Hand-over after the visit to the growers' machinery cooperative

They want a battery-electric weeding robot that straddles a vegetable bed and hoes it without a driver. Members cannot find people for weeding. The cooperative will build 20 machines a year, hire them out and repair them in its own farm workshop, so it wants few different spares.

**Field**
- Beds are 1,200 to 1,600 mm wide, with rows 150 to 500 mm apart and crops up to 250 mm tall.
- The wheel tracks must adjust from 1,500 to 2,000 mm between jobs.
- It hoes four strips at once, 30 to 70 mm deep. Hard soil pulls each hoe back with 300 N. Buried stones are common and must not wreck a tool.
- The hoes must correct at least 80 mm to either side while working, and lift 200 mm clear of the ground at the row end.
- It must carry 100 kg of further tools.
- Slopes reach 8%. It must turn round within a 4.5 m circle.

**Duty**
- Top speed is at least 3.5 km/h. One charge must last 8 hours of light hoeing at 3 km/h. Their chargers are 48 V.
- It works in rain, dust and mud.

**What it must fit**
- It uses the wheels they already stock: 14 inch rims, five bolts on a 140 mm circle, 94 mm pilot, lug tyres 610 mm in diameter and 165 mm wide.
- It may be 2.8 m long and 1.5 m high. At its narrowest track it must stay within the 2.55 m road width, for the trailer.
- It may weigh 1,000 kg with its hoes, before the further tools.

**Safety**
- People walk these fields. It must stop before it touches anyone, and have a stop button on each side. The stop circuit must be category 3 to ISO 13849.

**Design reasoning**

**What the field asks of each wheel**

I budget 850 kg with hoes, so 950 kg with the further tools, or 950 × 9.81 / 4 = 2,330 N a wheel. For strength I take three times that for jolts, plus a side push of half the static load, 1,165 N.

Pull in the worst case is 4 × 300 N of draught, 650 N of rolling (0.07 of the weight) and 745 N of slope: about 2,600 N.

**Decisions**

1. **The hoes hang between the axles.** Behind the machine, their 700 mm would make it 1,490 + 2 × 505 + 700 = 3,200 mm long, against 2,800 allowed. Between the axles they also swing less when the machine yaws. The wheelbase is 1,490 mm and the length over the bumpers 2,500 mm.

2. **All four wheels steer.** Skid steering must drag the tyres sideways: 0.6 × 9,320 N × 0.745 m = 4,170 Nm. At the narrowest track, peak drive gives 4 × 350 / 0.305 × 0.75 = 3,440 Nm. Turning on the spot needs 45° of steering at that track; I give 55°.

3. **The track telescopes; the wheels stay under their kingpins.** Wheel spacers would put the tyre up to 250 mm off its kingpin, and 1,150 N of peak traction would then twist the steering with 287 Nm.
   - Instead, 70 × 70 × 6 mm stubs slide in 80 × 80 × 4 mm cross tubes. At 2,000 mm at least 210 mm stays inside.
   - At the outer clamp bolt the stub bends with 1.28 × (3 × 2,330 × 0.47 + 1,165 × 0.90) Nm / 27.2 cm³ = 204 MPa, in S355. The 1.28 is there because the wheel stands 265 mm beyond its stub, lengthwise.
   - A Tr16 × 4 screw moves each side, and clamp bolts bear on the stubs through pressure plates. The frame is jacked first, which is acceptable between jobs.

4. **One leg design serves all four corners.** The left legs are turned half round. Each is a flat box 60 mm deep outboard of the tyre, joined over it by two 30 × 50 × 3 mm tubes to an arch under the kingpin. The tubes see (3 × 2,330 × 0.15 + 1,165 × 0.63) Nm / 10.3 cm³ = 173 MPa, in S355.

5. **Motor high, chain down the leg.** A 1 kW, 3,000 rpm motor with a 40:1 right-angle gearbox lies above the tyre, out of the mud.
   - Put straight on the axle, it gives 3.18 × 40 × 0.82 = 104 Nm, or 1,370 N from four wheels: too little.
   - A 13 to 28 tooth 10B chain raises that to 225 Nm, or 2,950 N in all, and sets the top speed at 4 km/h.
   - An idler on a slide takes up chain wear.

6. **Axle and kingpin run in tapered roller pairs.** They take side load and weight together, and a nut sets their play.
   - The 40 mm axle sees (3 × 2,330 × 0.07 + 1,165 × 0.305) Nm / 6.28 cm³ = 134 MPa. S355 carries that, and welds to its hub; fatigue at the shoulder and weld has yet to be worked out.
   - Side push and peak traction together bend the 50 mm kingpin with √(1,165² + 1,150²) × 0.826 Nm / 12.3 cm³ = 110 MPa. It is 42CrMo4.

7. **A linear actuator steers each leg by a 100 mm crank.** Its lever falls to 46 mm at one lock, so 4.5 kN still gives 207 Nm. Scrubbing a standing tyre takes about 0.6 × 2,330 × 0.06 = 84 Nm. A brake holds the angle, and a sensor reads the kingpin itself.

8. **The tools have their own lift and side shift.** The hoes can then follow the rows while the wheels hold their path between the beds.
   - Parallelogram arms of 480 mm keep the hoes level through 353 mm of lift.
   - The 6.8 kN actuator can raise at least 3.3 kN at its worst angle. Lift frame, hoes and further tools are estimated at 235 kg, or 2.3 kN.
   - A 100 × 60 × 4 mm box joins the upper arms against roll. If the side shift's full 4 kN lands on the shares, about 0.6 m below the arms, 2.4 kNm twists it with 56 MPa.
   - The carriage slides 100 mm each way on two 30 mm rods, guided by a row camera.
   - The toolbar is 1,200 mm of 60 × 60 × 4 mm tube, to pass between the battery trays on the narrowest track. That is too short for beds over 1,280 mm, so each machine comes with a second bar of 1,540 mm, held by the same four bolts. It is for the 2,000 mm track, where at full shift it clears the trays by 101 mm, and it comes off before the track is narrowed. With it, the controller must centre the side shift before each lift, to keep the outer units off the motor conduits. A stone at an outer hoe bends it with (1,700 × 0.72 + 300 × 0.22) Nm / 14.5 cm³ = 89 MPa, in S355.

9. **Each hoe follows the ground alone.** A small parallelogram lets it drop 33 mm and rise 75 mm behind its depth wheel. A stone shears an M6 grade 4.6 bolt at about 1.7 kN on the point, well above 300 N of draught. The foot then swings back about an M10 pivot. A 140 mm cross arm behind each share takes further tools. It sits in jaws that are open to the rear, and one M10 bolt frees it: welded arms would nearly meet over the plants in rows 150 mm apart.

10. **Two batteries hang low under the side beams.** A pack in the middle would take the lift's room. Each 48 V, 120 Ah pack slides out sideways once its box, plugs and four screws are off. On the narrowest track the shifted toolbar still clears the tray by 21 mm.

11. **Lidars stop the machine; bumpers are the last guard.** Two 270° units stand at opposite corners. Any stop opens two contactors in series and both poles of the wheel brakes. Four 4 Nm brakes hold about 4.5 kN at the ground, so braking from 4 km/h on firm, level ground takes about 0.13 m, or about 0.2 m with the reaction time.

12. **Cables bend where the machine moves.** Motor conduits hang in loops beside the legs. Each steering actuator's 10 mm lead is clipped beside the actuator's pivot, then runs free on bends drawn at 45 mm radius. Larger loops at the frame take up the track's travel.

**Making 20 a year**

- Legs, beams and frame: laser-cut or folded plate and sawn tube, welded and powder-coated. Eighty legs a year do not justify casting patterns. The leg's face, back and crown plates, its tubes, the track stubs and the cross tubes are S355; folded walls and decks are S235.
- Kingpins, axles and bearing housings: turned, with ground bearing seats.
- Hood: 2 mm aluminium 5052, folded and rolled. The side hoods travel with the beams and overlap the centre panels by at least 10 mm at full width.
- Row units: laser-cut plates with bosses reamed in line after welding. Link pins are ground and chromed, and run in dry polymer bushes. Shares are 450 HB wear plate.
- Bought: motors, gearboxes, chains, bearings, actuators, wheels, batteries, drives, sensors and safety controller.

**Assembly and service**

1. Weld and coat the frames. Press the bearing cups into their housings.
2. Build the legs: axle, gearmotor, chain, kingpin, wheel, covers. Fit the drives and the kingpin housings to the side beams, hang each leg in its housing by the kingpin nut, then add steering and batteries.
3. Hang lift, carriage, toolbar and row units in the centre frame.
4. Wire both electrical cases on the bench and set them on rubber mounts.
5. Slide in the side modules and clamp them. Plug in the harness.
6. Fit the hood and test every stop device.

In service, the side doors give access to the drives and track screws. The power case opens under the nose hatch, the control case from below. Two screws release each wheel brake for towing.

**Check against the brief**

- Track 1,500 to 2,000 mm: met.
- Beds to 1,600 mm: met with the 1,540 mm bar. Its outer units stand 20 mm in from its ends and their shares reach 60 mm further out, so it hoes 2 × (770 - 20 + 60) = 1,620 mm. The 1,200 mm bar hoes about 1,280 mm.
- Rows 150 to 500 mm: the units slide together to 150 mm, but then leave the plants only 30 mm between the 120 mm shares and 22 mm between the depth wheels' bolts; to be tested in the crop, with narrower shares and depth wheels if plants suffer. At 500 mm the 1,200 mm bar holds three units, not four; the 1,540 mm bar holds all four, the outer ones 750 mm from its middle.
- Crop height 250 mm: met in rows 300 mm apart or more, with 309 mm under the carriage's bar clamps while hoeing and 160 mm between the cross arms behind the shares. To be tested at 200 mm, where the arms leave 60 mm. At 150 mm the arms must come off: left on, they would nearly meet over the plants, as low as 230 mm when hoeing 70 mm deep. Without them nothing crosses the row below the clamps' 309 mm, but a tall crop still has only 22 mm between the depth wheels' bolts: to be tested. No further tools can then ride behind the shares.
- Depth 30 to 70 mm: settable, 22 to 82 mm. Only each unit's weight and the 10° pitch of its share take the share down; whether they hold 70 mm in hard soil has to be worked out, and springs added if not.
- Side correction 80 mm: met, 100 mm.
- Lift 200 mm clear: met, about 265 mm.
- Draught, 100 kg of tools and 8% slope together: met, 2,950 N against 2,600 N.
- Stones: to be tested.
- Turning circle 4.5 m: met, 3.7 m at the widest track.
- Speed 3.5 km/h: met, 4 km/h.
- Eight hours: to be tested. 11.5 kWh at an estimated 1.4 kW gives 8.2 hours, with no reserve, and 6.6 once the packs have faded to 80%; they must be larger. Hard soil at 4 km/h gives about 3.5 hours.
- 48 V charging: a 50 A socket is drawn. Whether their chargers' plug and end voltage suit it and the lithium packs has to be asked.
- Stocked wheels: met, five M14 bolts on 140 mm and a 94 mm pilot.
- Length and height: met, 2,500 and 1,335 mm.
- Road width 2.55 m: met, 2,400 mm over the lidar guards at the narrowest track.
- Mass 1,000 kg: 850 kg budgeted; to be weighed. At the full 1,000 kg plus tools the pull needed rises to 1,200 + 0.15 × 10,790 = 2,820 N, which leaves little of the 2,950 N. A 12-tooth drive sprocket would give 3,200 N at 3.7 km/h.
- Stop before contact: to be tested for the lidars, whose fields reach 1 m. They scan about 0.54 m up, over anyone lying down: that stays open, and needs a lower scan. Missed for the bumpers as the last guard: their 65 mm edges alone cannot absorb a 0.2 m stop. Down an 8% slope the stop grows to 0.07 + 1.11² / (2 × (4,500 − 745) / 950) = 0.23 m, and on wet soil further. The bumpers must yield by more than that, and softly enough to hurt no one; travel and force have to be worked out, with 150 mm more at each end inside the length limit and 105 mm between bar and tyre.
- Stop button on each side: met, one on each side door.
- Category 3: two-channel inputs and doubled switching are in place; failure rates, diagnostic coverage and common causes have to be calculated, and the circuit is to be tested.
- Rain, dust and mud: to be tested.
- Few spares: met for the legs, one design for four corners.
- Repair in the farm workshop: to be asked whether it can press bearings and ream bosses.
- Hoeing without a driver: sensors and computers are drawn; the software has to be written and tested.
- Open weakness: there are no road springs, so on rough ground only tyres and frame flex share the load. With one wheel off the ground the other three pull 2,210 N, short of 2,600 N. The frame's twist has to be worked out before release, and a pivot added if a wheel lifts.

I have yet to draw the yielding bumpers; the model that follows has none, and that holds up its release. It carries the 1,200 mm bar. The 1,540 mm one, the same tube cut longer with the same two caps, is not in its list of pieces and has to be ordered with each machine.

design.py (build123d, millimetres) builds the pieces and their assembly, and ends with product, the parts list, where each made piece names the folder of its shop programs. Its other words: bodies: what moves as one, the first standing still; joins: how the copies of a body hold; joints: a tree, each at 0 in the pose drawn; stops: copies that meet at the end of a range; loops: pins that close a linkage; couples: gears, screws, belts and cables; rolls: how it runs on the floor; cables: drawn only; order: each copy with the way it comes from, and how far; show: about six seconds of the product at work; along: threaded on before the wire is fixed; digs: goes into the ground; yearly: how many are made in a year; spec: the ratings, loads, sizes and flows of such a product; drives: what moves each axis; tools: tool points with their payload. Part 1 of 7:

FILE: design.py
"""A battery-electric tool carrier that straddles a vegetable bed and hoes it. +x is forward, +y is its left."""

import math
from collections import defaultdict
from functools import cache

from build123d import *


X, Y, Z = Vector(1, 0, 0), Vector(0, 1, 0), Vector(0, 0, 1)
CLEARANCE = {3: 3.4, 4: 4.5, 5: 5.5, 6: 6.6, 8: 9, 10: 11, 12: 13.5, 14: 15.5, 16: 17.5}
PITCH = {3: 0.5, 4: 0.7, 5: 0.8, 6: 1, 8: 1.25, 10: 1.5, 12: 1.75, 14: 2, 16: 2}
SEAM = 0.15  # each edge of a seam stands back so far; seams within one piece are welded after bending, which is not listed
LEAD_IN = 0.8
NUT_HOLE, NUT_FLANGE = {5: 7, 6: 9}, (13, 1.4)  # rivet nuts; the flange stops a cover when its 2 mm of foam is squeezed by 30%
BEARING_FIT, SLIDING_FIT = 0.025, 0.01  # interference of the ground bearing seats, and play under the cone that the nut adjusts
RELIEF = (3, 1.2)  # width and depth of a thread's run-out

# ---- Vehicle
WHEELBASE, TRACK, TRACK_LIMITS, LENGTH, HEIGHT = 1490, 1600, (1500, 2000), 2500, 1335
KING_X, KING_Y = WHEELBASE / 2, TRACK / 2
TRACK_TRAVEL = [(limit - TRACK) / 2 for limit in TRACK_LIMITS]
STEER_ANGLE = 55

# ---- Wheel: 24 x 6.5-14 lug tyre on a 5J x 14 rim, 5 x M14 on 140, pilot 94
AXLE_Z, TYRE_W, LUG_H, LUGS = 305, 165, 22, 16
RIM_R, RIM_FLANGE_R, RIM_W, RIM_DISC = 177, 190, 127, 6
HUB_Y, HUB_D, HUB_T, HUB_PILOT, WHEEL_PCD = -20, 170, 15, 94, 140

# ---- Leg, from the floor under its kingpin: -y is outboard, the gearbox stands at +x
LEG_T, WALL_T, COVER_T, FOOT_COVER_T = 4, 3, 2, 8
LEG_FACE, LEG_BACK = -210, -150
LEG_ROOM = LEG_BACK - LEG_FACE - 2 * LEG_T
FOOT_HALF, FOOT_FLAT, FOOT_Y, FOOT_T = 90, 50, -70, 8
NECK_Z, HEAD_Z, HEAD_HALF, LEDGE_Z, TOWER_X, TOWER_Z = 415, 590, 250, 672, 55, 768
FLANK = [(FOOT_FLAT, AXLE_Z - FOOT_HALF), (FOOT_HALF, AXLE_Z - FOOT_FLAT), (FOOT_HALF, NECK_Z), (HEAD_HALF, HEAD_Z)]
LEG_TUBE, LEG_TUBE_AT = (30, 50, 3), [(-214, 631), (214, 631)]
ARCH_Y, ARCH_BACK, ARCH_TOP, ARCH_FLAT, ARCH_SHOULDER = -4, 66, 775, 85, 670
ARCH_SPAN = [(190, HEAD_Z), (110, LEDGE_Z)]
ARCH_ROOM = ARCH_BACK - ARCH_Y - 2 * LEG_T
CROWN_T, CROWN_Y = 12, -60
GROMMET_D, SMALL_GROMMET_D, CONDUIT_AT = 30, 16, (195, 748)
CONDUIT_LANE, CONDUIT_LOOP_Z = -22, 610  # its way between arch and motor, and the foot of the loop that lets the leg steer
SHROUD_TOP, SHROUD_EAVE, SHROUD_SLOPE, SHROUD_IN = 800, 771, (35, 40), 70
SHROUD_SCREWS = [(22, 612), (48, 640)]
SHROUD_PLAY = 0.5  # at each end of the leg's head
GEAR_COVER = [(107, 644), (178, 644), (197, 662), (238, 662), (238, 764), (107, 764)]
GEAR_COVER_SCREWS = [(118, 655), (227, 673), (227, 753), (118, 753)]
CHAIN_COVER = [(-78, 422), (78, 422), (208, 565), (162, 610), (-118, 610), (-158, 570), (-158, 510)]
CHAIN_COVER_SCREWS = [(-52, 433), (52, 433), (168, 545), (100, 600), (-110, 600), (-146, 540)]
CHAIN_WINDOW, CHAIN_WINDOW_AT = (190, 100, 30), (36, 528)  # the idler passes it, and a socket reaches its bolt
FOOT_WINDOW = 150  # the sprocket passes it
FOOT_COVER_SCREWS = [(-66, 401), (66, 401), (-40, 231), (40, 231)]
BUMPER_Z, BUMPER_TUBE, BUMPER_START, BUMPER_BOLTS, BUMPER_CAP = 252, (30, 30, 2), 100, (112, 148, 236), 3
EDGE_DEPTH, EDGE_LENGTH, EDGE_SCREWS, EDGE_LEAD_Y = 65, 310, (-130, 50), -160  # the edge covers its whole bar, and reaches 16 past the tyre's inner face
BUMPER_END = LENGTH / 2 - KING_X - EDGE_DEPTH
CLIPS_UP, CLIP_RISE, CLIP_BASE = (130, 45, -50), 6, (20, 2)  # the bumper's lead is clipped to the flank, twice above the neck and once below

# ---- Wheel drive: 3,000 rpm / 40 x 13 / 28 on a 610 tyre is 4 km/h
GEAR_X, GEAR_Z, GEAR_RATIO, GEAR_SIZE, GEAR_PCD, GEAR_SPIGOT, GEAR_SHAFT = 172, 716, 40, 108, 85, 70, 25
MOTOR_X, MOTOR_Y, MOTOR_D, MOTOR_L, MOTOR_FLANGE, MOTOR_PCD, MOTOR_SPIGOT, MOTOR_SHAFT = 92, -95, 108, 190, 108, 130, 80, 19
BRAKE_L, ENCODER_L, RELEASE_R = 42, 26, 38
CHAIN_PITCH, ROLLER_D, LINK_H, CHAIN_IN, CHAIN_OUT, TOOTH_W = 15.875, 10.16, 14.7, 9.65, 19.6, 9  # ISO 606 10B-1
PINION_TEETH, SPROCKET_TEETH, SPROCKET_FACE, SPROCKET_HUB, PINION_HUB = 13, 28, -186, 40, 32
CHAIN_Y = SPROCKET_FACE + TOOTH_W / 2
IDLER_TEETH, IDLER_BEARING, IDLER_AT, IDLER_SLOT = 14, (16.2, 40, 18.3), (109, 505), (85, 112)  # with a new chain; the slot takes up a whole link
SLIDE_X, SLIDE_SIZE, DRAW_LUG_X, DRAW_LUG = (-42, 42), (36, 20), 32, (36, 22, 8)
AXLE_BEARING, AXLE_BEARINGS_Y = (40, 80, 19.75), (-70, -115)  # ISO 355 30208
AXLE_SEAL, AXLE_END_D, AXLE_HUB_D = (55, 80, 8), 35, 50
CARTRIDGE_D, CARTRIDGE_FLANGE, CARTRIDGE_PCD = 96, (130, 12), 113
AXLE_KEY, PINION_KEY = (10, 8, 36), (8, 7, 28)  # DIN 6885
WASHER_D, WASHER_T, END_HOLE = 45, 5, 26

# ---- Steering
KING_FOOT, KING_FLANGE, KING_PCD, KING_PILOT = ARCH_TOP + CROWN_T, (110, 10), 86, 40
KING_BEARING, KING_BEARINGS_Z = (50, 90, 21.75), (826, 904)  # ISO 355 30210
KING_SEAL, KING_SQUARE = (60, 90, 8), 32
HOUSING_D, HOUSING_FLANGE, HOUSING_PCD, HOUSING_TOP, RING_T = 110, (164, 12), 144, 928, 8
KING_SLEEVE, WELD_LEDGE, BULKHEAD_T, NILOS_T = (133, 10), 5, 6, 0.3  # the deck leaves a ledge of the sleeve's end bare, for a 3 mm fillet
SLEEVE_HOLE = KING_SLEEVE[0] - 2 * KING_SLEEVE[1]
CRANK_Z, CRANK_T, CRANK_R = 939, 20, 100
EYE_D, EYE_T, ROD_D, EYE_SHOULDER, EYE_WASHER, SEAT_D = 12, 24, 24, 50, 2.5, 26
STEER_RAM, SHIFT_RAM, LIFT_RAM = (325, 170), (310, 200), (468, 180)  # closed length and stroke
STEER_RAM_MID, SHIFT_RAM_MID = (closed + stroke / 2 for closed, stroke in (STEER_RAM, SHIFT_RAM))
STEER_RAM_Z = CRANK_Z + CRANK_T + EYE_WASHER + 0.25 + EYE_T / 2
SENSOR_Z, SENSOR_FOOT, SENSOR_SCREWS, ANCHOR_T, ANCHOR_HALF = 996, 135, 28, 6, 52
STEER_LOOP, STEER_BEND = (55, 995), 45  # the loop in the actuator's lead: its corner, past the plug and out from the middle, and its radius
P_CLIP, P_CLIP_RISE, P_CLIP_REACH = (15, 12, 1.5), 8, 19  # ring, band and doubled tab; it holds that lead beside the actuator's pivot

# ---- Side beam, as on the left
BELLY_Z, BELLY_T, DECK_Z, DECK_T, DECK_IN, DECK_OUT, DECK_HALF = 812, 3, 865, 4, 625, 975, 860
CROSS_X, CROSS_TUBE, CROSS_HALF = 480, (80, 80, 4), 565
STUB, STUB_Y, STUB_MITRE = (70, 70, 6), (135, 820), 15
FRAME_Z = DECK_Z - CROSS_TUBE[2] + CROSS_TUBE[1] / 2
FRAME_TOP = FRAME_Z + CROSS_TUBE[1] / 2
CLAMP_Y, CLAMP_PAD, CLAMP_FRAME, PRESSURE_PLATE, STOP_Y = (410, 530), (176, 66, 20), (184, 74, 8), (156, 48, 12), 510
TRACK_SCREW_AT, TRACK_SCREW, TRACK_SCREW_END, TRACK_BOLTS, TRACK_POST = (-218, 912), (16, 4), 868, (36, 36), (56, 12)  # Tr16 x 4
LASHING_Y, LASHING_T, PLUG_WELDS, PLUG_WELD = 380, 12, (670, 750, 830, 910), (40, 5)
TRAY_HALF, TRAY_Z, TRAY_IN, TRAY_OUT, TRAY_T, TRAY_LIP, TRAY_SCREWS_Y = 395, 629, 775, 1100, 3, 32, (800, 900, 1000)  # on the narrowest track the shifted bar rises 21 inside the tray
BOX_HALF, BOX_TOP, BOX_OUT, BOX_CHAMFER, BOX_IN, BOX_T = 455, 843, 1120, 70, 990, 2
BRACKET_X, BRACKET_W, BRACKET_SCREWS, BOX_SCREW_Y, BOX_SCREW_Z = 295, 80, 50, 1084, 655
BATTERY, BATTERY_Y, BATTERY_SCREWS, RUNNER = (660, 280, 165), 922, (540, 110), (40, 5)
FEED_HOLE, FEED_D = (355, 815), 40
DRIVE_AT, DRIVE_SIZE = (315, 700), (150, 110, 55)
DRIVER_AT, DRIVER_SIZE = (0, 890), (120, 80, 40)
JUNCTION_AT, JUNCTION_SIZE = (0, 710), (260, 90, 60)
CORNER_TUBE, CORNER_Z, CORNER_REACH, CORNER_BEND, CORNER_END = (30, 2), 846, 225, 65, 470
SLEEVE_FOOT, LIDAR_FOOT = ((940, 941), 90), ((926, 930), 52)  # where a corner tube starts, and its heading
CORNER_BLOCK, CORNER_BLOCK_SCREWS = (30, 40, 64), 40
SLEEVE_SIZE, SLEEVE_Z = (64, 135), 440
LIDAR_SIZE, LIDAR_Z, LIDAR_OFF, GUARD_T = (124, 66), 490, 90, 4
HEIGHT_HOLES = [508 + 30 * k for k in range(5)]  # the lidar is set higher for a tall crop
LIDAR_BOLTS = HEIGHT_HOLES[:2]

# ---- Hood, by its inner skin, as on the left
HOOD_T = 2
ROLL_R, ROLL_Y, ROLL_Z, KNEE_ANGLE, KNEE_R, SKIRT_Y = 513, 540, 700, 70, 3, 1027
TAIL, TAIL_KINK, ROOF_REAR, ROOF_FRONT, NOSE_KINK, NOSE = (-1060, 1045), (-700, 1146), (-245, 1206), (245, 1206), (660, 1148), (1048, 962)
POD_IN, RECESS_FOOT, RECESS_HEAD, RECESS_IN, SHELF_Z = 614, -610, -660, 180, 868
NOSE_IN, FACET_Y, FACET_Z, FRONT_YAW, YAW_Y = 405, (780, 900), (1052, 862), 11, 910
TAIL_NOTCH, NOSE_NOTCH = -918, 915
POD_BOLTS, POD_SCREWS_X, CORNER_SCREWS_X, NOSE_SCREWS_Y, SKIRT_SCREW_Z = [(697, 911), (797, 911), (697, 845), (850, 845)], (-750, -836), (705, 850), (715, 860), 838
CENTRE_DROP, CENTRE_HALF, NOSE_HALF = 8, 400, 615  # the side hoods slide over the centre panels with the track, 5 clear of them or more
RIB_X, RIB_T, RIB_LIP, RIB_FOOT_SCREWS, RIB_ROOF_SCREW = 170, 3, 48, (655, 715), 490
DOOR_GAP, DOOR_TOP, DOOR_NOTCH = 7, 8.9, (462, 847)
DOOR_LATCH_X, DOOR_LATCH_ANGLE, HANDLE_X, HANDLE_ANGLE, HANDLE_SPAN = 445, 65, -12, 67, 110
STOP_X, STOP_ANGLE = {1: -24, -1: 196}, 43
HATCH_X, HATCH_ANGLES, HATCH_HINGE_ANGLE, HATCH_LATCH_ANGLE, HATCH_HINGES = (-222, 168), (31.8, 55), 31, 50.6, (-180, 120)
WELL_X, WELL_ANGLES, WELL_DEPTH = (-205, 150), (35.8, 53), 46
DRAIN_D, DRAIN_IN = 6, 9  # in the well's two low corners, behind its lip
DISPLAY_X, DISPLAY_SIZE, DISPLAY_SCREWS, RESET_X = 3, (240, 104, 24), 170, -155
NOSE_HATCH, NOSE_HATCH_AXIS, CHARGE_HATCH = (560, 255), 40, (170, 190)
CHARGE_AXIS, CHARGE_TILT, SOCKET_AT = (-752, 1003), 12, (-820, 980)
HINGE_RISE, HINGE_LEAF, HINGE_SCREWS, HEAD_HOLE, LATCH_D, LATCH_GRIP = 6, 20, (-9, 9), 9.5, 16, 6
HATCH_LAP, LATCH_INSET, DOOR_SWING, LATCH_SWING = 20, 22, 115, 90
STRUT_FOOT, DOOR_LUG_ANGLES, DOOR_LUG_H = (700, 896), (13, 20.5, 32), 22
REMOTE_X = 87
PLINTH_X, PLINTH_HALF, PLINTH_Z, IMU_X, ANTENNA_X, MAST_SIZE = (250, 476), 48, 1231, 292, 450, (44, 54, 4)
PANEL_PLUG_D, NOSE_PLUGS, MAST_PLUG_D, MAST_PLUG_Z = 6, (20, 100), 12, 24  # the nose's pair: back from its brow, and apart
BEACON_X, BEACON_SCREWS = -225, 90
TAIL_LAMP, NOSE_LAMP, SIDE_LAMP, LAMP_D = (965, 897), (735, 885), (218, 65.5), 19
SCREEN_SIZE, SCREEN_AT, IMU_SCREWS, LIDAR_SCREWS = (146, 80), (32, 0), 56, 80
ISOLATOR_AT, RADIO_AT = (-940, 985), (-775, 1035)

# ---- Centre frame and tool lift
SPAR, SPAR_Y, BOOM, BOOM_Y = (40, 80, 3), 332, (40, 60, 3), 290
BOOM_BOLTS = [(y, z) for y in (-50, 50) for z in (885, 925)] + [(y, 890) for y in (-335, 335)]
HANGER_T, RIDGE, RIDGE_SCREWS = 8, (80, 50, 3), [(x, y) for x in (-20, 20) for y in (-90, 90)]
HANGER_Y = SPAR_Y - SPAR[0] / 2 - HANGER_T
ARM_L, ARM_W, ARM_T, ARM_ANGLE, ARM_SPACING, LIFT_RANGE = 480, 50, 12, 36, 160, (-16, 33)
BEAM, BEAM_Y, BEAM_X, BEAM_Z, BEAM_CROSS_X = (40, 50, 3), 234, (-407, 178), 530, -380
ARM_REAR = (-275, BEAM_Z)
ARM_FRONT = (ARM_REAR[0] + ARM_L * math.cos(math.radians(ARM_ANGLE)), BEAM_Z + ARM_L * math.sin(math.radians(ARM_ANGLE)))
ARM_TUBE, ARM_BUSH, ARM_FLANGE, POST_T, ROD_PLAY = (32, 5), (20, 23, 12), 1.5, 20, 0.25
ARM_BOX, ARM_BOX_AT, ARM_BELLY, ARM_BRACE, BRACE_AT, BRACE_ANGLE = (100, 60, 4), 150, 76, (30, 30, 3), 410, 45  # from the front pivot; they make the upper arms one stiff frame
SHIM, END_PLAY, ARM_SHOULDER = (20.2, 28, 3), 0.25, 20  # each pack is 0 to 6 thick, as the welded widths turn out
ARM_Y = BEAM_Y + BEAM[0] / 2 + POST_T + SHIM[2] + END_PLAY + ARM_FLANGE
LIFT_TOP, LIFT_EYE, LUG_T = (0, 1105), (-300, 590), 8
GUIDE_D, GUIDE_X, GUIDE_BUSH, SLIDER, SHIFT = 30, (150, -210), (30, 34, 26), (44, 6, 202), 100
CHEEK_Y, CHEEK_T, CHEEK_TOP, CHEEK_NOSE, TONGUE_T = 44, 8, 560, 205, 12  # the cheeks stand between row units that are 150 apart
SHIFT_X, SHIFT_FIXED_Y, SHIFT_Z, SHIFT_LUG_R = 10, -255, 605, 17  # both forks pass between the lift arms at any shift
BAR, BAR_AT, BAR_HALF = (60, 60, 4), (110, 450), 600
BAR_PLAY, JAW_H, JAW_SHORT, JAW_BLOCK_L, BAR_CLAMP = 1.5, 20, 2, 40, (28, 20)  # open jaws, which end short of the bar's front

# ---- Row unit
ROWS, ROW_PITCH, ROW_T, ROW_GAP = 4, 300, 6, 22  # the units slide together to a pitch of 150
LINK_L, LINK_W, LINK_T, ROW_BUSH, PIVOT_BOSS = 160, 30, 20, (16, 18, 20), 26
PIN_SEAT, PIN_JOURNAL, PIN_HOLE, LINK_SHIM = 16.03, 15.98, 16.5, (16.2, 22, 0.9)  # each pin is tight in its link, and turns in two bushes that span 74; the shims leave 0.1 a side
LINK_HANG, FLOAT_RANGE = 12, (0, 40)  # from level links, the carrier drops 33 mm and rises 75
HEAD_PIVOTS = [(70, 384), (70, 309)]  # the upper bosses pass under the carriage
CARRIER_PIVOTS = [(x - LINK_L * math.cos(math.radians(LINK_HANG)), z - LINK_L * math.sin(math.radians(LINK_HANG))) for x, z in HEAD_PIVOTS]
STOP_D, STOP_REACH, BLOCK = 12, 40, (60, ROW_GAP, 15)
TINE_X, TINE_W, TINE_TOP, TINE_CLAMP_Z, SHARE_AT, SHARE_PITCH, SHARE_T, SHARE_SCREWS = -135, 30, 390, 258, (-230, 30), 10, 6, (14, 44)
GAUGE_AT, GAUGE_D, GAUGE_W, FORK_T, STEM, STEM_CLAMP_Z = (275, 150), 180, 64, 5, 20, 342  # the stem is set 30 up or down
MUD_SIDE, MUD_CROWN = 12, 25  # room round the tyre in its fork; the carrier's nose is raised to stand 40 from it, and 23 at the highest setting
FORK_TOP = GAUGE_AT[1] + GAUGE_D / 2 + MUD_CROWN + FORK_T
TOOL_ARM_AT, TOOL_ARM_L, STEM_L, POCKET_PLAY = (-312, 318), 140, 120, 1
CARRIER_BOLTS, CARRIER_SPACER = [(-20, 198), (58, 149), (161, 244)], 16
TRIP_AT, TRIP_HOLES, FOOT_RAKE, TINE_MITRE = (TINE_X, 150), (10.2, 6.2), 60, 30  # the pivot stands 2 ahead of the share's point
SHEAR_AT, STRAP, FOOT_PLAY = (TINE_X - 21, TRIP_AT[1] - 14), (10, 55), 0.4  # an M6 4.6 bolt in double shear lets go at 1.7 kN on the point

# ---- Enclosures
CASE_T, CASE_FLANGE, LID_SCREW_OUT, LID_RIM, GASKET_T, MOUNT_H = 2, 22, 13, 12, 2, 15
EAR_REACH, EAR_W, EAR_H = 60, 36, 30
POWER_X, POWER_Z, POWER_SIZE, POWER_EARS = 822, 850, (140, 2 * (BOOM_Y - EAR_REACH), 140), 90  # its lid lies under the nose hatch
CONTROL_X, CONTROL_Z, CONTROL_SIZE, CONTROL_EARS = 290, 1067, (230, 2 * (SPAR_Y - EAR_REACH), 130), 170  # it hangs lid down, and is opened from below
THIN, LIDAR_LEAD, FEED, MEDIUM, THICK, HEAVY = 5, 7, 8, 10, 16, 25  # the sizes of cable
WALL_SOCKETS = {THIN: ("Small", 12, 15), MEDIUM: ("Medium", 20, 24), THICK: ("Large", 25, 30), HEAVY: ("Power", 36, 42)}  # thread M x 1.5 and width across flats
SOCKET_OUT, SOCKET_IN, UNIT_FLANGE, SOCKET_Z, SOCKET_L = 22, 12, 3, 24, 10
FUSES_SIZE, FUSES_X, FUSE_ROWS = (430, 60, 50), -16, (10, -14)
CONTACTOR_SIZE, PRECHARGE_SIZE, SWITCH_X, CONTACTOR_Y, PRECHARGE_Y, CONTACTOR_POLES, COIL_SOCKET = (84, 48, 66), (70, 48, 36), 42, 50, 160, 38, 13
TAP_SPAN, PRECHARGE_POLES, TAP_ROW = 34, 22, -16
POWER_SOCKET_Z, HEAVY_LINES, CORE_SPAN, LINK_LINES, TOOL_LINE, SWITCH_LINE = 105, (74, 128, 182), 18, (0, 30), -30, 115
STRIP_SIZE, STRIP_X, STRIP_ROWS, STRIP_PITCH, TRUNK_LINE = (360, 60, 40), 58, (14, -12), 17, 150
COMPUTER_SIZE, SUPPLY_SIZE, SAFETY_SIZE, UNITS_X, UNIT_SOCKETS_X, UNIT_SOCKET_PITCH = (130, 100, 55), (120, 80, 40), (130, 85, 50), -45, 25, 22
COMPUTERS_Y, SUPPLY_Y, SAFETY_Y, BOARD_Y = (-205, -90), 15, 112, 210
BOARD_SIZE, BOARD_SCREWS, STANDOFF_H, BOARD_PLUGS, BOARD_PLUG_H = (100, 70, 2), (90, 60), 8, [(-32, 28), (0, -28), (22, 28)], 12
CONTROL_SOCKET_Z, TRUNK_SOCKET, ROOF_LINES, CAMERA_LINE = 92, (-35, 100), (56, 76, 96, 116), -70
FAN_Y, FAN_Z, FAN_FRAME, FAN_HOLE, FAN_SCREWS = 205, 62, (92, 16), 76, 71.5
TOOL_DRIVER_AT, DRIVER_OUTPUTS = (-CROSS_X, 0, -90), 44
JUNCTION_OUTPUTS, JUNCTION_LEADS, JUNCTION_TRUNK, JUNCTION_ROWS = 95, (12, 34, 56, 78), 101, (-15, 25)
TIES_Z, LANE_Z, LOOP_Z, LOOP_Y, BRACE_LANE = (615, 675, 730), 1012, 660, (370, 560), 125


# ---- Catalogue of pieces
PIECES = {}
STEEL, PLATE, ALU = "mild steel S235", "structural steel S355", "aluminium 5052-H32"
WHITE, GREEN, DARK_GREEN, ZINC, BLACK = "#eeeeea paint", "#35b04f paint", "#1d7a38 paint", "zinc steel", "black plastic"


def made(name, material, finish):
    """Lists a piece that the shop makes."""
    PIECES[name] = {"folder": name.lower().replace(" ", "_"), "material": material, "finish": finish}
    return cache


def bought(name, sold_as, finish, material, grams, **words):
    """Lists a piece that is bought."""
    PIECES[name] = {"bought": sold_as, "finish": finish, "material": material, "grams": grams, **words}
    return cache


def thread(d, start, way, depth, male=False, pitch=None):
    return {"male": male, "d": d, "pitch": pitch or PITCH[d], "from": list(start), "to": list(Vector(start) + way * depth)}


# ---- Features
def sin(angle):
    return math.sin(math.radians(angle))


def cos(angle):
    return math.cos(math.radians(angle))


def circle_of(diameter, count, start=0, centre=(0, 0)):
    return [(centre[0] + diameter / 2 * cos(start + 360 * k / count), centre[1] + diameter / 2 * sin(start + 360 * k / count)) for k in range(count)]


def pair(span):
    return [(i * span / 2, 0, 0) for i in (-1, 1)]


def corners_of(length, width):
    return [(i * length / 2, j * width / 2) for i in (-1, 1) for j in (-1, 1)]


def both_sides(half):
    """An outline that is symmetric about x = 0, from its right half."""
    return half + [(-x, y) for x, y in reversed(half)]


def facing(point, way, across=None):
    """The place at a point whose z points along way."""
    return Plane(origin=point, z_dir=way, x_dir=across).location


def spot(place, *point):
    return (place * Pos(*point)).position


def heading(place, way):
    return spot(place, way) - place.position


def outline(points, corner=0, plane=Plane.XY):
    with BuildSketch(plane) as sketch:
        Polygon(*points, align=None)
        if corner:
            fillet(sketch.vertices(), corner)
    return sketch.sketch


def rounded(width, height, corner, at=(0, 0), plane=Plane.XY):
    with BuildSketch(plane) as sketch:
        with Locations(at):
            RectangleRounded(width, height, corner)
    return sketch.sketch


def section(profile):
    """Half the section of a round piece, as (radius, z)."""
    return outline(profile, plane=Plane.XZ)


def box_section(width, height, wall):
    with BuildSketch() as sketch:
        RectangleRounded(width, height, 2 * wall)
        RectangleRounded(width - 2 * wall, height - 2 * wall, wall, mode=Mode.SUBTRACT)
    return sketch.sketch


def square_tube(size, length, start=0):
    extrude(Pos(0, 0, start) * box_section(*size), length)


def holes(d, points, way=Z, reach=25):
    """Holes along way, which reach so far to each side of their points."""
    with Locations(*[facing(point, way) for point in points]):
        Cylinder(d / 2, 2 * reach, mode=Mode.SUBTRACT)


def bosses(d, points, way, length, mode=Mode.ADD):
    with Locations(*[facing(point, way) for point in points]):
        Cylinder(d / 2, length, align=(Align.CENTER, Align.CENTER, Align.MIN), mode=mode)


def blind(d, points, way, depth):
    """Drilled holes that end in the drill's point."""
    drill = Solid.revolve(section([(0, -1), (d / 2, -1), (d / 2, depth), (0, depth + 0.3 * d)]).face(), 360, Axis.Z)
    add([facing(point, way) * drill for point in points], mode=Mode.SUBTRACT)


def relief(d, z):
    """The run-out of a thread, from z up."""
    revolve(section([(d / 2 - RELIEF[1], z), (d, z), (d, z + RELIEF[0]), (d / 2 - RELIEF[1], z + RELIEF[0])]), Axis.Z, mode=Mode.SUBTRACT)


def block(xs, ys, zs, mode=Mode.ADD):
    with Locations((sum(xs) / 2, sum(ys) / 2, sum(zs) / 2)):
        Box(abs(xs[1] - xs[0]), abs(ys[1] - ys[0]), abs(zs[1] - zs[0]), mode=mode)


def folded(t, side, *faces, radius=None):
    """Sheet t thick on flat faces, each a ring of corners; the metal lies on that side of the first.
    A face is bent from the first one before it that shares an edge with it; other shared edges are seams.
    A corner with a fourth item lies on a smooth curve."""
    radius, faces = radius or t, [list(face) for face in faces]

    def edges(k):
        ring = [Vector(*tuple(corner)[:3]) for corner in faces[k]]
        return list(zip(ring, ring[1:] + ring[:1]))

    def normal(k):
        return sum((a.cross(b) for a, b in edges(k)), Vector()).normalized()

    def shared(j, k):
        for m, (a, b) in enumerate(edges(j)):
            along = (b - a).normalized()
            for n, ends in enumerate(edges(k)):
                low, high = sorted((end - a).dot(along) for end in ends)
                if all((end - a).cross(along).length < 0.01 for end in ends) and min(high, (b - a).length) - max(low, 0) > 1:
                    return m, n, along

    if normal(0).dot(side) < 0:
        faces[0].reverse()
    back, bends = defaultdict(float), []
    for k in range(1, len(faces)):
        for count, j in enumerate([j for j in range(k) if shared(j, k)]):
            m, n, along = shared(j, k)
            if (edges(k)[n][1] - edges(k)[n][0]).dot(along) > 0:
                faces[k].reverse()
                m, n, along = shared(j, k)
            angle, outside = normal(j).get_angle(normal(k)), along.cross(normal(k)).dot(normal(j)) < 0
            depth = (0 if outside else t) + (0 if count else radius)
            back[j, m] = back[k, n] = depth * math.tan(math.radians(angle / 2)) + (SEAM if count else 0)
            if not count:
                bends.append((j, m, k, n, along, angle, outside))

    rings, solids = [], []
    for k, face in enumerate(faces):
        inward, ring = [normal(k).cross(b - a).normalized() for a, b in edges(k)], []
        for n, (corner, _) in enumerate(edges(k)):
            before, after, c = back[k, (n - 1) % len(face)], back[k, n], inward[n - 1].dot(inward[n])
            ring.append(corner + (inward[n - 1] * (before - c * after) + inward[n] * (after - c * before)) / max(1 - c * c, 1e-9))
        sharp = [n for n, corner in enumerate(face) if len(tuple(corner)) == 3]
        runs = [(ring + ring)[a : b + 1] for a, b in zip(sharp, sharp[1:] + [sharp[0] + len(face)])]
        rim = Wire([Edge.make_line(*run) if len(run) == 2 else Edge.make_spline(run) for run in runs])
        solids.append(Solid.extrude(Face(rim), normal(k) * t))
        rings.append(ring + ring[:1])
    for j, m, k, n, along, angle, outside in bends:
        start, up = rings[j][m], normal(j)
        a, b = (start + along * s for s in sorted((p - start).dot(along) for p in rings[j][m : m + 2] + rings[k][n : n + 2])[1:3])
        axis = Axis(a - up * radius, along) if outside else Axis(a + up * (radius + t), -along)
        solids.append(Solid.revolve(Face(Wire.make_polygon([a, b, b + up * t, a + up * t])), angle, axis))
    return solids[0].fuse(*solids[1:]).clean() if bends else solids[0]


def strip(t, path, width, radius=None, start=0):
    """A strip bent along a path in XY, its width along z; the metal lies to the left of the path."""
    faces = [[(*a, start), (*b, start), (*b, start + width), (*a, start + width)] for a, b in zip(path, path[1:])]
    return folded(t, Z.cross(Vector(path[1]) - Vector(path[0])), *faces, radius=radius)


# ---- Standard fasteners. Screws without a lock nut or jam nut go in with threadlocker, and bolted flanges with sealant; neither is listed
STANDARDS = {"Button screw": "ISO7380", "Cap screw": "ISO4762", "Bolt": "ISO4017", "Sunk screw": "ISO10642", "Set screw": "ISO4026", "Lock nut": "ISO7040", "Washer": "ISO7089", "Standoff": "STANDOFF", "Jam nut": "ISO4035", "E-clip": "DIN6799"}
HEXAGON = {6: (10, 4), 8: (13, 5.3), 10: (16, 6.4), 12: (18, 7.5), 14: (21, 8.8), 16: (24, 10)}
SOCKET = {3: 2.5, 4: 2.5, 5: 3, 6: 4, 8: 5, 10: 8, 12: 10, 16: 12}


def hexagon(across, z=0):
    return outline(circle_of(across / cos(30), 6), plane=Plane.XY.offset(z))


@cache
def make_button_screw(d, length):
    head, high = {4: (7.6, 2.2), 5: (9.5, 2.75), 6: (10.5, 3.3), 8: (14, 4.4)}[d]
    with BuildPart() as part:
        revolve(section([(0, -length), (d / 2, -length), (d / 2, 0), (head / 2, 0), (head / 2, 0.25 * high), (0.36 * head, 0.75 * high), (0.24 * head, high), (0, high)]), Axis.Z)
        extrude(hexagon(SOCKET[d], high), -0.6 * high, mode=Mode.SUBTRACT)
    return part.part


@cache
def make_cap_screw(d, length):
    head = {3: 5.5, 8: 13, 10: 16, 12: 18}[d]
    with BuildPart() as part:
        revolve(section([(0, -length), (d / 2, -length), (d / 2, 0), (head / 2, 0), (head / 2, d), (0, d)]), Axis.Z)
        extrude(hexagon(SOCKET[d], d), -0.55 * d, mode=Mode.SUBTRACT)
    return part.part


@cache
def make_bolt(d, length):
    with BuildPart() as part:
        extrude(hexagon(HEXAGON[d][0]), HEXAGON[d][1])
        bosses(d, [(0, 0, 0)], -Z, length)
    return part.part


@cache
def make_sunk_screw(d, length):
    with BuildPart() as part:
        revolve(section([(0, -length), (d / 2, -length), (d / 2, -0.62 * d), (1.12 * d, 0), (0, 0)]), Axis.Z)
        extrude(hexagon(SOCKET[d]), -0.4 * d, mode=Mode.SUBTRACT)
    return part.part


@cache
def make_set_screw(d, length):
    with BuildPart() as part:
        bosses(d, [(0, 0, 0)], -Z, length)
        extrude(hexagon(d / 2), -d / 2, mode=Mode.SUBTRACT)
    return part.part


@cache
def make_lock_nut(d):
    with BuildPart() as part:
        extrude(hexagon(HEXAGON[d][0]), 0.85 * d)
        bosses(0.9 * HEXAGON[d][0], [(0, 0, 0)], Z, 1.15 * d)
        holes(d, [(0, 0, 0)])
    return part.part


def ring_nut(d, across_flats, high):
    with BuildPart() as part:
        extrude(hexagon(across_flats), high)
        holes(d, [(0, 0)])
    return part.part


@cache
def make_jam_nut(d):
    return ring_nut(d, HEXAGON[d][0], d / 2)


NUT_SLEEVE, NUT_L = 4.5, {5: 13, 6: 15}


def rivet_nut(d, flange=None):
    """From the sheet's face at z = 0 down. Its knurl, and the bulge that the setting tool raises behind the sheet, are left out"""
    bore, r = CLEARANCE[d] / 2, NUT_HOLE[d] / 2
    head = [(flange[0] / 2, 0), (flange[0] / 2, flange[1]), (bore, flange[1])] if flange else [(bore, 0)]
    with BuildPart() as part:
        revolve(section([(bore, -NUT_SLEEVE), (d / 2, -NUT_SLEEVE), (d / 2, -NUT_L[d]), (r, -NUT_L[d]), (r, 0), *head]), Axis.Z)
    return part.part


def sold_rivet_nut(name, d, head, grams):
    return bought(name, f"knurled steel blind rivet nut M{d}, {head}, hole {NUT_HOLE[d]}", ZINC, "steel", grams, threads=[thread(d, (0, 0, -NUT_SLEEVE), -Z, NUT_L[d] - NUT_SLEEVE)])


@sold_rivet_nut("Rivet nut", 6, "flush head", 4)
def make_rivet_nut():
    return rivet_nut(6)


@sold_rivet_nut("Small rivet nut", 5, "flush head", 2)
def make_small_rivet_nut():
    return rivet_nut(5)


@sold_rivet_nut("Flanged rivet nut", 6, "flat head", 5)
def make_flanged_rivet_nut():
    return rivet_nut(6, NUT_FLANGE)


@cache
def make_washer(d):
    bore, outside, thickness = {10: (10.5, 20, 2), 12: (13, 24, EYE_WASHER)}[d]
    with BuildPart() as part:
        revolve(section([(bore / 2, 0), (outside / 2, 0), (outside / 2, thickness), (bore / 2, thickness)]), Axis.Z)
    return part.part


@cache
def make_standoff(d, length):
    with BuildPart() as part:
        revolve(section([(d / 2, 0), (0.7 * d, 0), (0.7 * d, length), (d / 2, length)]), Axis.Z)
    return part.part


@cache
def make_e_clip(groove):
    with BuildPart() as part:
        revolve(section([(groove / 2, 0), (9.25, 0), (9.25, 1.1), (groove / 2, 1.1)]), Axis.Z)
        block((0, 10), (-0.42 * groove, 0.42 * groove), (0, 2), Mode.SUBTRACT)
    return part.part


def shoulder_screw(d, length, size, threaded, head, high):
    """ISO 7379, with its origin where the shoulder seats."""
    r = d / 2 - 0.015
    with BuildPart() as part:
        revolve(section([(0, -threaded), (size / 2, -threaded), (size / 2, 0), (r, 0), (r, length), (head / 2, length), (head / 2, length + high), (0, length + high)]), Axis.Z)
        extrude(hexagon(d / 2, length + high), -high / 2, mode=Mode.SUBTRACT)
    return part.part


@bought("Eye screw", "shoulder screw ISO 7379 12 x 50, M10, 12.9", "blackened steel", "steel", 70, threads=[thread(10, (0, 0, 0), -Z, 16, True)])
def make_eye_screw():
    return shoulder_screw(EYE_D, EYE_SHOULDER, 10, 16, 18, 9)


@bought("Arm screw", "shoulder screw ISO 7379 20 x 20, M16, 12.9, with locking patch", "blackened steel", "steel", 145, threads=[thread(16, (0, 0, 0), -Z, 22, True)])
def make_arm_screw():
    return shoulder_screw(ARM_BUSH[0], ARM_SHOULDER, 16, 22, 30, 14)


def race(bearing, outer):
    """Cone or cup of a tapered roller bearing; the cone's large face is at z = 0."""
    bore, outside, width = bearing
    large, small = 0.13 * bore + 0.39 * outside, 0.17 * bore + 0.33 * outside
    seat = large + (small - large) * 3 / width
    with BuildPart() as part:
        if outer:
            revolve(section([(seat + 0.05, 3), (outside / 2, 3), (outside / 2, width), (small + 0.05, width)]), Axis.Z)
        else:
            revolve(section([(bore / 2, 0), (large, 0), (large + (small - large) * (width - 1.75) / width, width - 1.75), (bore / 2, width - 1.75)]), Axis.Z)
    return part.part


def lip_seal(shaft, outside, width):
    with BuildPart() as part:
        revolve(section([(shaft / 2 + 2, 0), (outside / 2, 0), (outside / 2, width), (outside / 2 - 2, width), (outside / 2 - 2, 2), (shaft / 2 + 4, 2), (shaft / 2 + 3, width - 1), (shaft / 2, width - 2)]), Axis.Z)
    return part.part


def slotted_nut(d, outside, thickness):
    with BuildPart() as part:
        revolve(section([(d / 2, 0), (outside / 2 - 4, 0), (outside / 2, 3), (outside / 2, thickness), (d / 2, thickness)]), Axis.Z)
        with PolarLocations(outside / 2, 4):
            Box(5, 6, 3 * thickness, mode=Mode.SUBTRACT)
    return part.part


def bush(shaft, outside, length, flange=0):
    """A polymer plain bearing from z = 0 down, with its flange above."""
    bore = shaft / 2 + 0.025
    collar = [(outside / 2 + 4, 0), (outside / 2 + 4, flange), (bore, flange)] if flange else [(bore, 0)]
    with BuildPart() as part:
        revolve(section([(bore, -length), (outside / 2 + 0.02, -length), (outside / 2 + 0.02, 0), *collar]), Axis.Z)
    return part.part


def parallel_key(width, height, length):
    with BuildPart() as part:
        with BuildSketch():
            SlotOverall(length, width)
        extrude(amount=height)
    return part.part


# ---- Leg: plates are drawn as (x, z) of the leg and stood upright
def leg_plate():
    shape = FLANK + [(HEAD_HALF, TOWER_Z), (TOWER_X, TOWER_Z), (TOWER_X, LEDGE_Z + 18), (TOWER_X - 18, LEDGE_Z), (-HEAD_HALF, LEDGE_Z)] + [(-x, z) for x, z in reversed(FLANK)]
    extrude(outline(shape, 2 * WALL_T), LEG_T)
    tube_holes()


def tube_holes():
    for at in LEG_TUBE_AT:
        extrude(rounded(LEG_TUBE[0] + 0.4, LEG_TUBE[1] + 0.4, 2 * LEG_TUBE[2], at), LEG_T, mode=Mode.SUBTRACT)


def hand_holes(thickness):
    """Under the gear cover and the chain cover"""
    extrude(rounded(84, 76, 8, (GEAR_X, GEAR_Z)), thickness, mode=Mode.SUBTRACT)
    extrude(rounded(*CHAIN_WINDOW, CHAIN_WINDOW_AT), thickness, mode=Mode.SUBTRACT)


@made("Leg face plate", PLATE, WHITE)
def make_leg_face_plate():
    with BuildPart() as part:
        leg_plate()
        hand_holes(LEG_T)
        holes(FOOT_WINDOW, [(0, AXLE_Z)])
        holes(NUT_HOLE[6], GEAR_COVER_SCREWS + CHAIN_COVER_SCREWS + FOOT_COVER_SCREWS)
    return part.part


@made("Leg back plate", PLATE, WHITE)
def make_leg_back_plate():
    with BuildPart() as part:
        leg_plate()
        holes(CARTRIDGE_D + 1.2, [(0, AXLE_Z)])
        holes(GEAR_SPIGOT + 0.4, [(GEAR_X, GEAR_Z)])
        holes(CLEARANCE[8], circle_of(GEAR_PCD, 4, 45, (GEAR_X, GEAR_Z)))
        with BuildSketch():
            with Locations((sum(IDLER_SLOT) / 2, IDLER_AT[1])):
                SlotCenterToCenter(IDLER_SLOT[1] - IDLER_SLOT[0], CLEARANCE[16])
        extrude(amount=LEG_T, mode=Mode.SUBTRACT)
    return part.part


@made("Leg side wall", STEEL, WHITE)
def make_leg_side_wall():
    with BuildPart() as part:
        add(strip(WALL_T, [(SEAM, FLANK[0][1]), *FLANK, (HEAD_HALF, LEDGE_Z - WALL_T - SEAM)], LEG_ROOM, start=-LEG_ROOM / 2))
    return part.part


@made("Leg top wall", STEEL, WHITE)
def make_leg_top_wall():
    path = [(HEAD_HALF, LEDGE_Z - WALL_T + SEAM), (HEAD_HALF, TOWER_Z), (TOWER_X, TOWER_Z), (TOWER_X, LEDGE_Z), (-HEAD_HALF, LEDGE_Z)]
    with BuildPart() as part:
        add(strip(WALL_T, path, LEG_ROOM, start=-LEG_ROOM / 2))
    return part.part


FOOT_OUTLINE = [(FOOT_FLAT, -FOOT_HALF), (FOOT_HALF, -FOOT_FLAT), (FOOT_HALF, FOOT_FLAT), (FOOT_FLAT, FOOT_HALF)]


@made("Foot wall", STEEL, WHITE)
def make_foot_wall():
    with BuildPart() as part:
        add(strip(WALL_T, [(SEAM, -FOOT_HALF), *FOOT_OUTLINE, (SEAM, FOOT_HALF)], FOOT_Y - FOOT_T - LEG_BACK))
    return part.part


@made("Foot plate", STEEL, WHITE)
def make_foot_plate():
    with BuildPart() as part:
        extrude(outline(both_sides(FOOT_OUTLINE), 2 * WALL_T), FOOT_T)
        holes(CARTRIDGE_D + 0.4, [(0, 0)])
        holes(8, circle_of(CARTRIDGE_PCD, 6))
    return part.part


@made("Leg tube", PLATE, WHITE)
def make_leg_tube():
    with BuildPart() as part:
        extrude(box_section(*LEG_TUBE), ARCH_BACK - LEG_FACE)
    return part.part


def arch_plate(top):
    extrude(outline(both_sides([*reversed(ARCH_SPAN), (HEAD_HALF, HEAD_Z), *top]), 2 * WALL_T), LEG_T)
    tube_holes()


@made("Arch plate", STEEL, WHITE)
def make_arch_plate():
    with BuildPart() as part:
        arch_plate([(HEAD_HALF, ARCH_SHOULDER), (ARCH_FLAT, ARCH_TOP)])
    return part.part


@made("Arch back plate", STEEL, WHITE)
def make_arch_back_plate():
    with BuildPart() as part:
        arch_plate([(HEAD_HALF, SHROUD_EAVE - 1), (HEAD_HALF - SHROUD_SLOPE[0], SHROUD_TOP - 1)])
        holes(GROMMET_D, both_sides([CONDUIT_AT]))
    return part.part


@made("Arch top wall", STEEL, WHITE)
def make_arch_top_wall():
    """Either way round: its screw holes are symmetric about its middle."""
    middle = ARCH_Y + LEG_T + ARCH_ROOM / 2
    with BuildPart() as part:
        add(strip(WALL_T, [(HEAD_HALF, HEAD_Z), (HEAD_HALF, ARCH_SHOULDER), (ARCH_FLAT + 2, ARCH_TOP - 1.5)], ARCH_ROOM, start=-ARCH_ROOM / 2))
        holes(NUT_HOLE[6], [(HEAD_HALF, z, side * (y - middle)) for y, z in SHROUD_SCREWS for side in (-1, 1)], X, 5)
    return part.part


@made("Arch under wall", STEEL, WHITE)
def make_arch_under_wall():
    path = both_sides([(HEAD_HALF - WALL_T - SEAM, HEAD_Z), *ARCH_SPAN])
    with BuildPart() as part:
        add(strip(WALL_T, path[::-1], ARCH_ROOM, start=-ARCH_ROOM / 2))
    return part.part


@made("Crown plate", PLATE, WHITE)
def make_crown_plate():
    inner = ARCH_BACK - LEG_T
    with BuildPart() as part:
        extrude(rounded(2 * ARCH_FLAT, inner - CROWN_Y, 6, (0, (inner + CROWN_Y) / 2)), CROWN_T)
        holes(KING_PILOT + 0.3, [(0, 0)])
        holes(10, circle_of(KING_PCD, 6, 30))
    return part.part


GASKET_HOLE = NUT_FLANGE[0] + 0.5


def cover(shape, screws, thickness, hole=CLEARANCE[6]):
    extrude(outline(shape, 5), thickness)
    holes(hole, screws)


@made("Gear cover", STEEL, GREEN)
def make_gear_cover():
    with BuildPart() as part:
        cover(GEAR_COVER, GEAR_COVER_SCREWS, WALL_T)
    return part.part


@made("Chain cover", STEEL, GREEN)
def make_chain_cover():
    with BuildPart() as part:
        cover(CHAIN_COVER, CHAIN_COVER_SCREWS, WALL_T)
    return part.part

@made("Gear gasket", "foam", "black rubber")
def make_gear_gasket():
    with BuildPart() as part:
        cover(GEAR_COVER, GEAR_COVER_SCREWS, GASKET_T, GASKET_HOLE)
        hand_holes(GASKET_T)
    return part.part


@made("Chain gasket", "foam", "black rubber")
def make_chain_gasket():
    with BuildPart() as part:
        cover(CHAIN_COVER, CHAIN_COVER_SCREWS, GASKET_T, GASKET_HOLE)
        hand_holes(GASKET_T)
    return part.part


FOOT_EDGE = [(47, FLANK[0][1] + 6), (FOOT_HALF - 6, 258), (FOOT_HALF - 6, NECK_Z - 13), (FOOT_HALF - 16, NECK_Z - 3)]


@made("Foot gasket", "foam", "black rubber")
def make_foot_gasket():
    with BuildPart() as part:
        cover(both_sides(FOOT_EDGE), FOOT_COVER_SCREWS, GASKET_T, GASKET_HOLE)
        holes(FOOT_WINDOW, [(0, AXLE_Z)])
    return part.part


@made("Foot cover", PLATE, GREEN)
def make_foot_cover():
    """Its wing carries the bumper arm; it is turned over for the other hand."""
    tip, under, over = BUMPER_BOLTS[-1] + 24, BUMPER_Z - BUMPER_TUBE[1] / 2, BUMPER_Z + BUMPER_TUBE[1] / 2
    shape = [FOOT_EDGE[0], (63, under), (tip, under), (tip, over), (150, over), (FOOT_EDGE[1][0], 337), *both_sides(FOOT_EDGE)[2:]]
    with BuildPart() as part:
        cover(shape, FOOT_COVER_SCREWS + [(x, BUMPER_Z) for x in BUMPER_BOLTS], FOOT_COVER_T)
    return part.part


@made("Shroud", ALU, WHITE)
def make_shroud():
    """Drawn by its inside. It slides over the head of the leg from outboard, with the leg in place."""
    end, out = HEAD_HALF + SHROUD_PLAY, LEG_FACE + COVER_T
    top_x, top_y = end - SHROUD_SLOPE[0], out + SHROUD_SLOPE[1]
    faces = [[(-top_x, top_y, SHROUD_TOP), (top_x, top_y, SHROUD_TOP), (top_x, SHROUD_IN, SHROUD_TOP), (-top_x, SHROUD_IN, SHROUD_TOP)]]
    faces.append([(-top_x, top_y, SHROUD_TOP), (top_x, top_y, SHROUD_TOP), (end, out, SHROUD_EAVE), (-end, out, SHROUD_EAVE)])
    faces.append([(-end, out, SHROUD_EAVE), (TOWER_X - 3, out, SHROUD_EAVE), (TOWER_X - 3, out, LEDGE_Z + 21), (TOWER_X - 21, out, LEDGE_Z + 3), (-end, out, LEDGE_Z + 3)])
    for i in (-1, 1):
        faces.append([(i * top_x, top_y, SHROUD_TOP), (i * top_x, SHROUD_IN, SHROUD_TOP), (i * end, SHROUD_IN, SHROUD_EAVE), (i * end, out, SHROUD_EAVE)])
        faces.append([(i * end, out, SHROUD_EAVE), (i * end, SHROUD_IN, SHROUD_EAVE), (i * end, SHROUD_IN, HEAD_Z), (i * end, out, HEAD_Z)])
    with BuildPart() as part:
        add(folded(COVER_T, Z, *faces))
        with BuildSketch(Plane.XY.offset(SHROUD_TOP)):
            SlotCenterPoint((0, SHROUD_IN), (0, 0), KING_FLANGE[0] + 6)
        extrude(amount=COVER_T, mode=Mode.SUBTRACT)
        holes(CLEARANCE[6], [(i * end, y, z) for i in (-1, 1) for y, z in SHROUD_SCREWS], X, 5)
    return part.part


@made("Bumper arm", PLATE, GREEN)
def make_bumper_arm():
    with BuildPart() as part:
        extrude(box_section(*BUMPER_TUBE), BUMPER_END - BUMPER_TUBE[0] - BUMPER_START)
        holes(NUT_HOLE[6], [(-BUMPER_TUBE[0] / 2, 0, x - BUMPER_START) for x in BUMPER_BOLTS], X, 5)
    return part.part


@made("Bumper bar", STEEL, GREEN)
def make_bumper_bar():
    with BuildPart() as part:
        extrude(box_section(*BUMPER_TUBE), EDGE_LENGTH - BUMPER_CAP)
        for d, i in ((CLEARANCE[6], 1), (SMALL_GROMMET_D, -1)):  # the screws pass the rear wall and clamp the front one
            holes(d, [(i * BUMPER_TUBE[0] / 2, 0, y - LEG_FACE) for y in EDGE_SCREWS], X, 5)
        holes(SMALL_GROMMET_D, [(0, 0, EDGE_LEAD_Y - LEG_FACE)], X)
    return part.part


def square_plug(size, head, depth):
    """Its ribs are drawn as one skin, a quarter of the tube's wall larger than the bore"""
    width, height, wall = size
    with BuildPart() as part:
        extrude(rounded(width, height, 2 * wall), head)
        extrude(rounded(width - 1.75 * wall, height - 1.75 * wall, 1.125 * wall), -depth)
        extrude(rounded(width - 3.5 * wall, height - 3.5 * wall, wall / 2), -depth, mode=Mode.SUBTRACT)
    return part.part


@bought("Bumper cap", "ribbed tube plug 30 x 30", "#35b04f plastic", "TPE", 5)
def make_bumper_cap():
    return square_plug(BUMPER_TUBE, BUMPER_CAP, 12)


EDGE_HOLES = [(0, 0, y - LEG_FACE) for y in EDGE_SCREWS]


@bought("Safety edge", f"pressure-sensitive safety edge 28 x {EDGE_DEPTH} x {EDGE_LENGTH}, two NC contacts, 24 V", "#2a2a2c rubber", "rubber EPDM", 500, threads=[thread(6, at, X, 14) for at in EDGE_HOLES])
def make_safety_edge():
    with BuildPart() as part:
        with BuildSketch() as profile:
            Rectangle(EDGE_DEPTH, 28, align=(Align.MIN, Align.CENTER))
            fillet(profile.vertices().group_by(Axis.X)[-1], 7)
        extrude(amount=EDGE_LENGTH)
        bosses(6, EDGE_HOLES, X, 14, Mode.SUBTRACT)
        bosses(10, [(0, 0, EDGE_LEAD_Y - LEG_FACE)], X, 4, Mode.SUBTRACT)  # socket
    return part.part


# ---- Wheel, about z, which points inboard
WHEEL = "wheel: 24 x 6.5-14 lug tyre, 610 over the lugs x 165, on a 5J x 14 steel rim, 5 x 140"
BEAD = [(RIM_FLANGE_R, RIM_W / 2), (RIM_R, RIM_W / 2), (RIM_R, RIM_W / 2 - 20)]


@bought("Rim", WHEEL, "#8e8c7a paint", "steel", 6200)
def make_rim():
    lip, well = RIM_W / 2 + 9, RIM_R - 17
    half = [(well, 24), *reversed(BEAD), (RIM_FLANGE_R + 1, lip), (RIM_FLANGE_R - 2, lip), (RIM_FLANGE_R - 4, lip - 6), (RIM_R - 3, lip - 6), (RIM_R - 3, RIM_W / 2 - 19), (well - 3, 25)]
    mirrored = [(r, -z) for r, z in half]
    back = HUB_Y + RIM_DISC
    with BuildPart() as part:
        revolve(section(half + mirrored[::-1]), Axis.Z)
        revolve(section([(HUB_PILOT / 2 + 0.15, HUB_Y), (92, HUB_Y), (112, HUB_Y - 14), (135, HUB_Y - 12), (well - 1, -4), (well - 1, 2), (133, back - 12), (113, back - 14), (93, back), (HUB_PILOT / 2 + 0.15, back)]), Axis.Z)
        holes(CLEARANCE[14], circle_of(WHEEL_PCD, 5, 90), reach=40)
        with BuildSketch():
            for k in range(4):
                SlotArc(Edge.make_circle(149, start_angle=90 * k + 25, end_angle=90 * k + 65), 9)
        extrude(amount=40, both=True, mode=Mode.SUBTRACT)
    return part.part


@bought("Tyre", WHEEL, "#262426 rubber", "rubber", 9500)
def make_tyre():
    root, half, bead = AXLE_Z - LUG_H, TYRE_W / 2, RIM_W / 2 - 20
    with BuildPart() as lug:
        extrude(outline([(26, -12), (48, -6), (-14, 52), (-34, half + 5), (-62, half + 5), (-38, 46)], plane=Plane.YZ.offset(root - 45)), 80, dir=X)
        revolve(section([(AXLE_Z, -30), (AXLE_Z, half), (root - 30, half), (root - 26, 55), (root - 14, 35), (root - 14, -30)]), Axis.Z, mode=Mode.INTERSECT)
        split(bisect_by=Plane(origin=(AXLE_Z - 16, -46, half), z_dir=(-1, 0.15, -0.36)))  # shoulder
    wall = [(root, 22), (root - 6, 54), (root - 18, half - 10), (root - 45, half - 4), (RIM_FLANGE_R + 22, half - 8), *BEAD, (RIM_R + 14, bead), (root - 45, half - 22), (root - 22, 26)]
    with BuildPart() as part:
        revolve(section(wall + [(r, -z) for r, z in reversed(wall)]), Axis.Z)
        other = mirror(lug.part, Plane.XY, mode=Mode.PRIVATE)
        add([Rot(0, 0, 180 * k / LUGS) * (other if k % 2 else lug.part) for k in range(2 * LUGS)])
    return part.part


# ---- Axle, about z, which is the leg's y
AXLE_SHOULDER = SPROCKET_FACE + SPROCKET_HUB
AXLE_THREAD = (AXLE_SHOULDER, AXLE_BEARINGS_Y[1] - AXLE_BEARING[2] + 2)  # M40 x 1.5 for a KM8 nut
AXLE_END, AXLE_SEAT, AXLE_SLIDE = SPROCKET_FACE + 1, AXLE_BEARING[0] + BEARING_FIT, AXLE_BEARING[0] - SLIDING_FIT
AXLE_STEP = AXLE_BEARINGS_Y[0] - AXLE_BEARING[2]  # the tight seat is only as long as its cone
AXLE_KEY_Y = AXLE_END + 1.5 + AXLE_KEY[2] / 2
AXLE_KEY_FLOOR, AXLE_KEYWAY = AXLE_END_D / 2 - 5, AXLE_KEY[0] - 0.03  # P9
AXLE_PROFILE = [
    (AXLE_END_D / 2 - 0.01 - LEAD_IN, AXLE_END), (AXLE_END_D / 2 - 0.01, AXLE_END + LEAD_IN), (AXLE_END_D / 2 - 0.01, AXLE_SHOULDER),
    (AXLE_BEARING[0] / 2 - 1, AXLE_SHOULDER), (AXLE_BEARING[0] / 2, AXLE_SHOULDER + 1), (AXLE_BEARING[0] / 2, AXLE_THREAD[1] - RELIEF[0]),
    (AXLE_SLIDE / 2, AXLE_THREAD[1]), (AXLE_SLIDE / 2, AXLE_STEP - 1), (AXLE_SEAT / 2, AXLE_STEP), (AXLE_SEAT / 2, AXLE_BEARINGS_Y[0]),
    (AXLE_SEAL[0] / 2 - 1, AXLE_BEARINGS_Y[0]), (AXLE_SEAL[0] / 2, AXLE_BEARINGS_Y[0] + 2), (AXLE_SEAL[0] / 2, HUB_Y - HUB_T),
    (AXLE_HUB_D / 2 - 0.05, HUB_Y - HUB_T), (AXLE_HUB_D / 2 - 0.05, HUB_Y + 17), (AXLE_HUB_D / 2 - 1.05, HUB_Y + 18),
]


@made("Axle", PLATE, "grey paint")
def make_axle():
    with BuildPart() as part:
        revolve(section([(0, AXLE_END), *AXLE_PROFILE, (0, AXLE_PROFILE[-1][1])]), Axis.Z)
        relief(AXLE_BEARING[0], AXLE_THREAD[1] - RELIEF[0])
        blind(12, [(0, 0, AXLE_END)], Z, END_HOLE)
        for i in (-1, 1):
            with BuildSketch(Plane.YZ.offset(i * AXLE_KEY_FLOOR)):
                with Locations((0, AXLE_KEY_Y)):
                    SlotOverall(AXLE_KEY[2], AXLE_KEYWAY, rotation=90)
            extrude(amount=10 * i, mode=Mode.SUBTRACT)
    return part.part


HUB_PROFILE = [(HUB_D / 2 - 1, -HUB_T), (HUB_D / 2, 1 - HUB_T), (HUB_D / 2, -1), (HUB_D / 2 - 1, 0), (HUB_PILOT / 2, 0), (HUB_PILOT / 2, 9), (HUB_PILOT / 2 - 1, 10)]
HUB_BORE = [(AXLE_HUB_D / 2 + LEAD_IN, -HUB_T), (AXLE_HUB_D / 2, LEAD_IN - HUB_T), (AXLE_HUB_D / 2, 10)]


@made("Wheel hub", PLATE, "grey paint")
def make_wheel_hub():
    with BuildPart() as part:
        revolve(section(HUB_PROFILE + HUB_BORE[::-1]), Axis.Z)
        holes(14, circle_of(WHEEL_PCD, 5, 90))
    return part.part


def housing_bore(bearing, low, first, second, high):
    """Two N7 seats for bearing cups, which stand against the land between first and second."""
    seat, land = (bearing[1] - BEARING_FIT) / 2, bearing[1] / 2 - 3
    return [(seat + LEAD_IN, low), (seat, low + LEAD_IN), (seat, first), (land, first), (land, second), (seat, second), (seat, high - LEAD_IN), (seat + LEAD_IN, high)]


CARTRIDGE_ENDS = (LEG_BACK - LEG_T, FOOT_Y + CARTRIDGE_FLANGE[1])
CARTRIDGE_PROFILE = [
    (CARTRIDGE_D / 2 - 1, CARTRIDGE_ENDS[0]), (CARTRIDGE_D / 2, CARTRIDGE_ENDS[0] + 1), (CARTRIDGE_D / 2, FOOT_Y),
    (CARTRIDGE_FLANGE[0] / 2, FOOT_Y), (CARTRIDGE_FLANGE[0] / 2, CARTRIDGE_ENDS[1] - 1), (CARTRIDGE_FLANGE[0] / 2 - 1, CARTRIDGE_ENDS[1]),
]
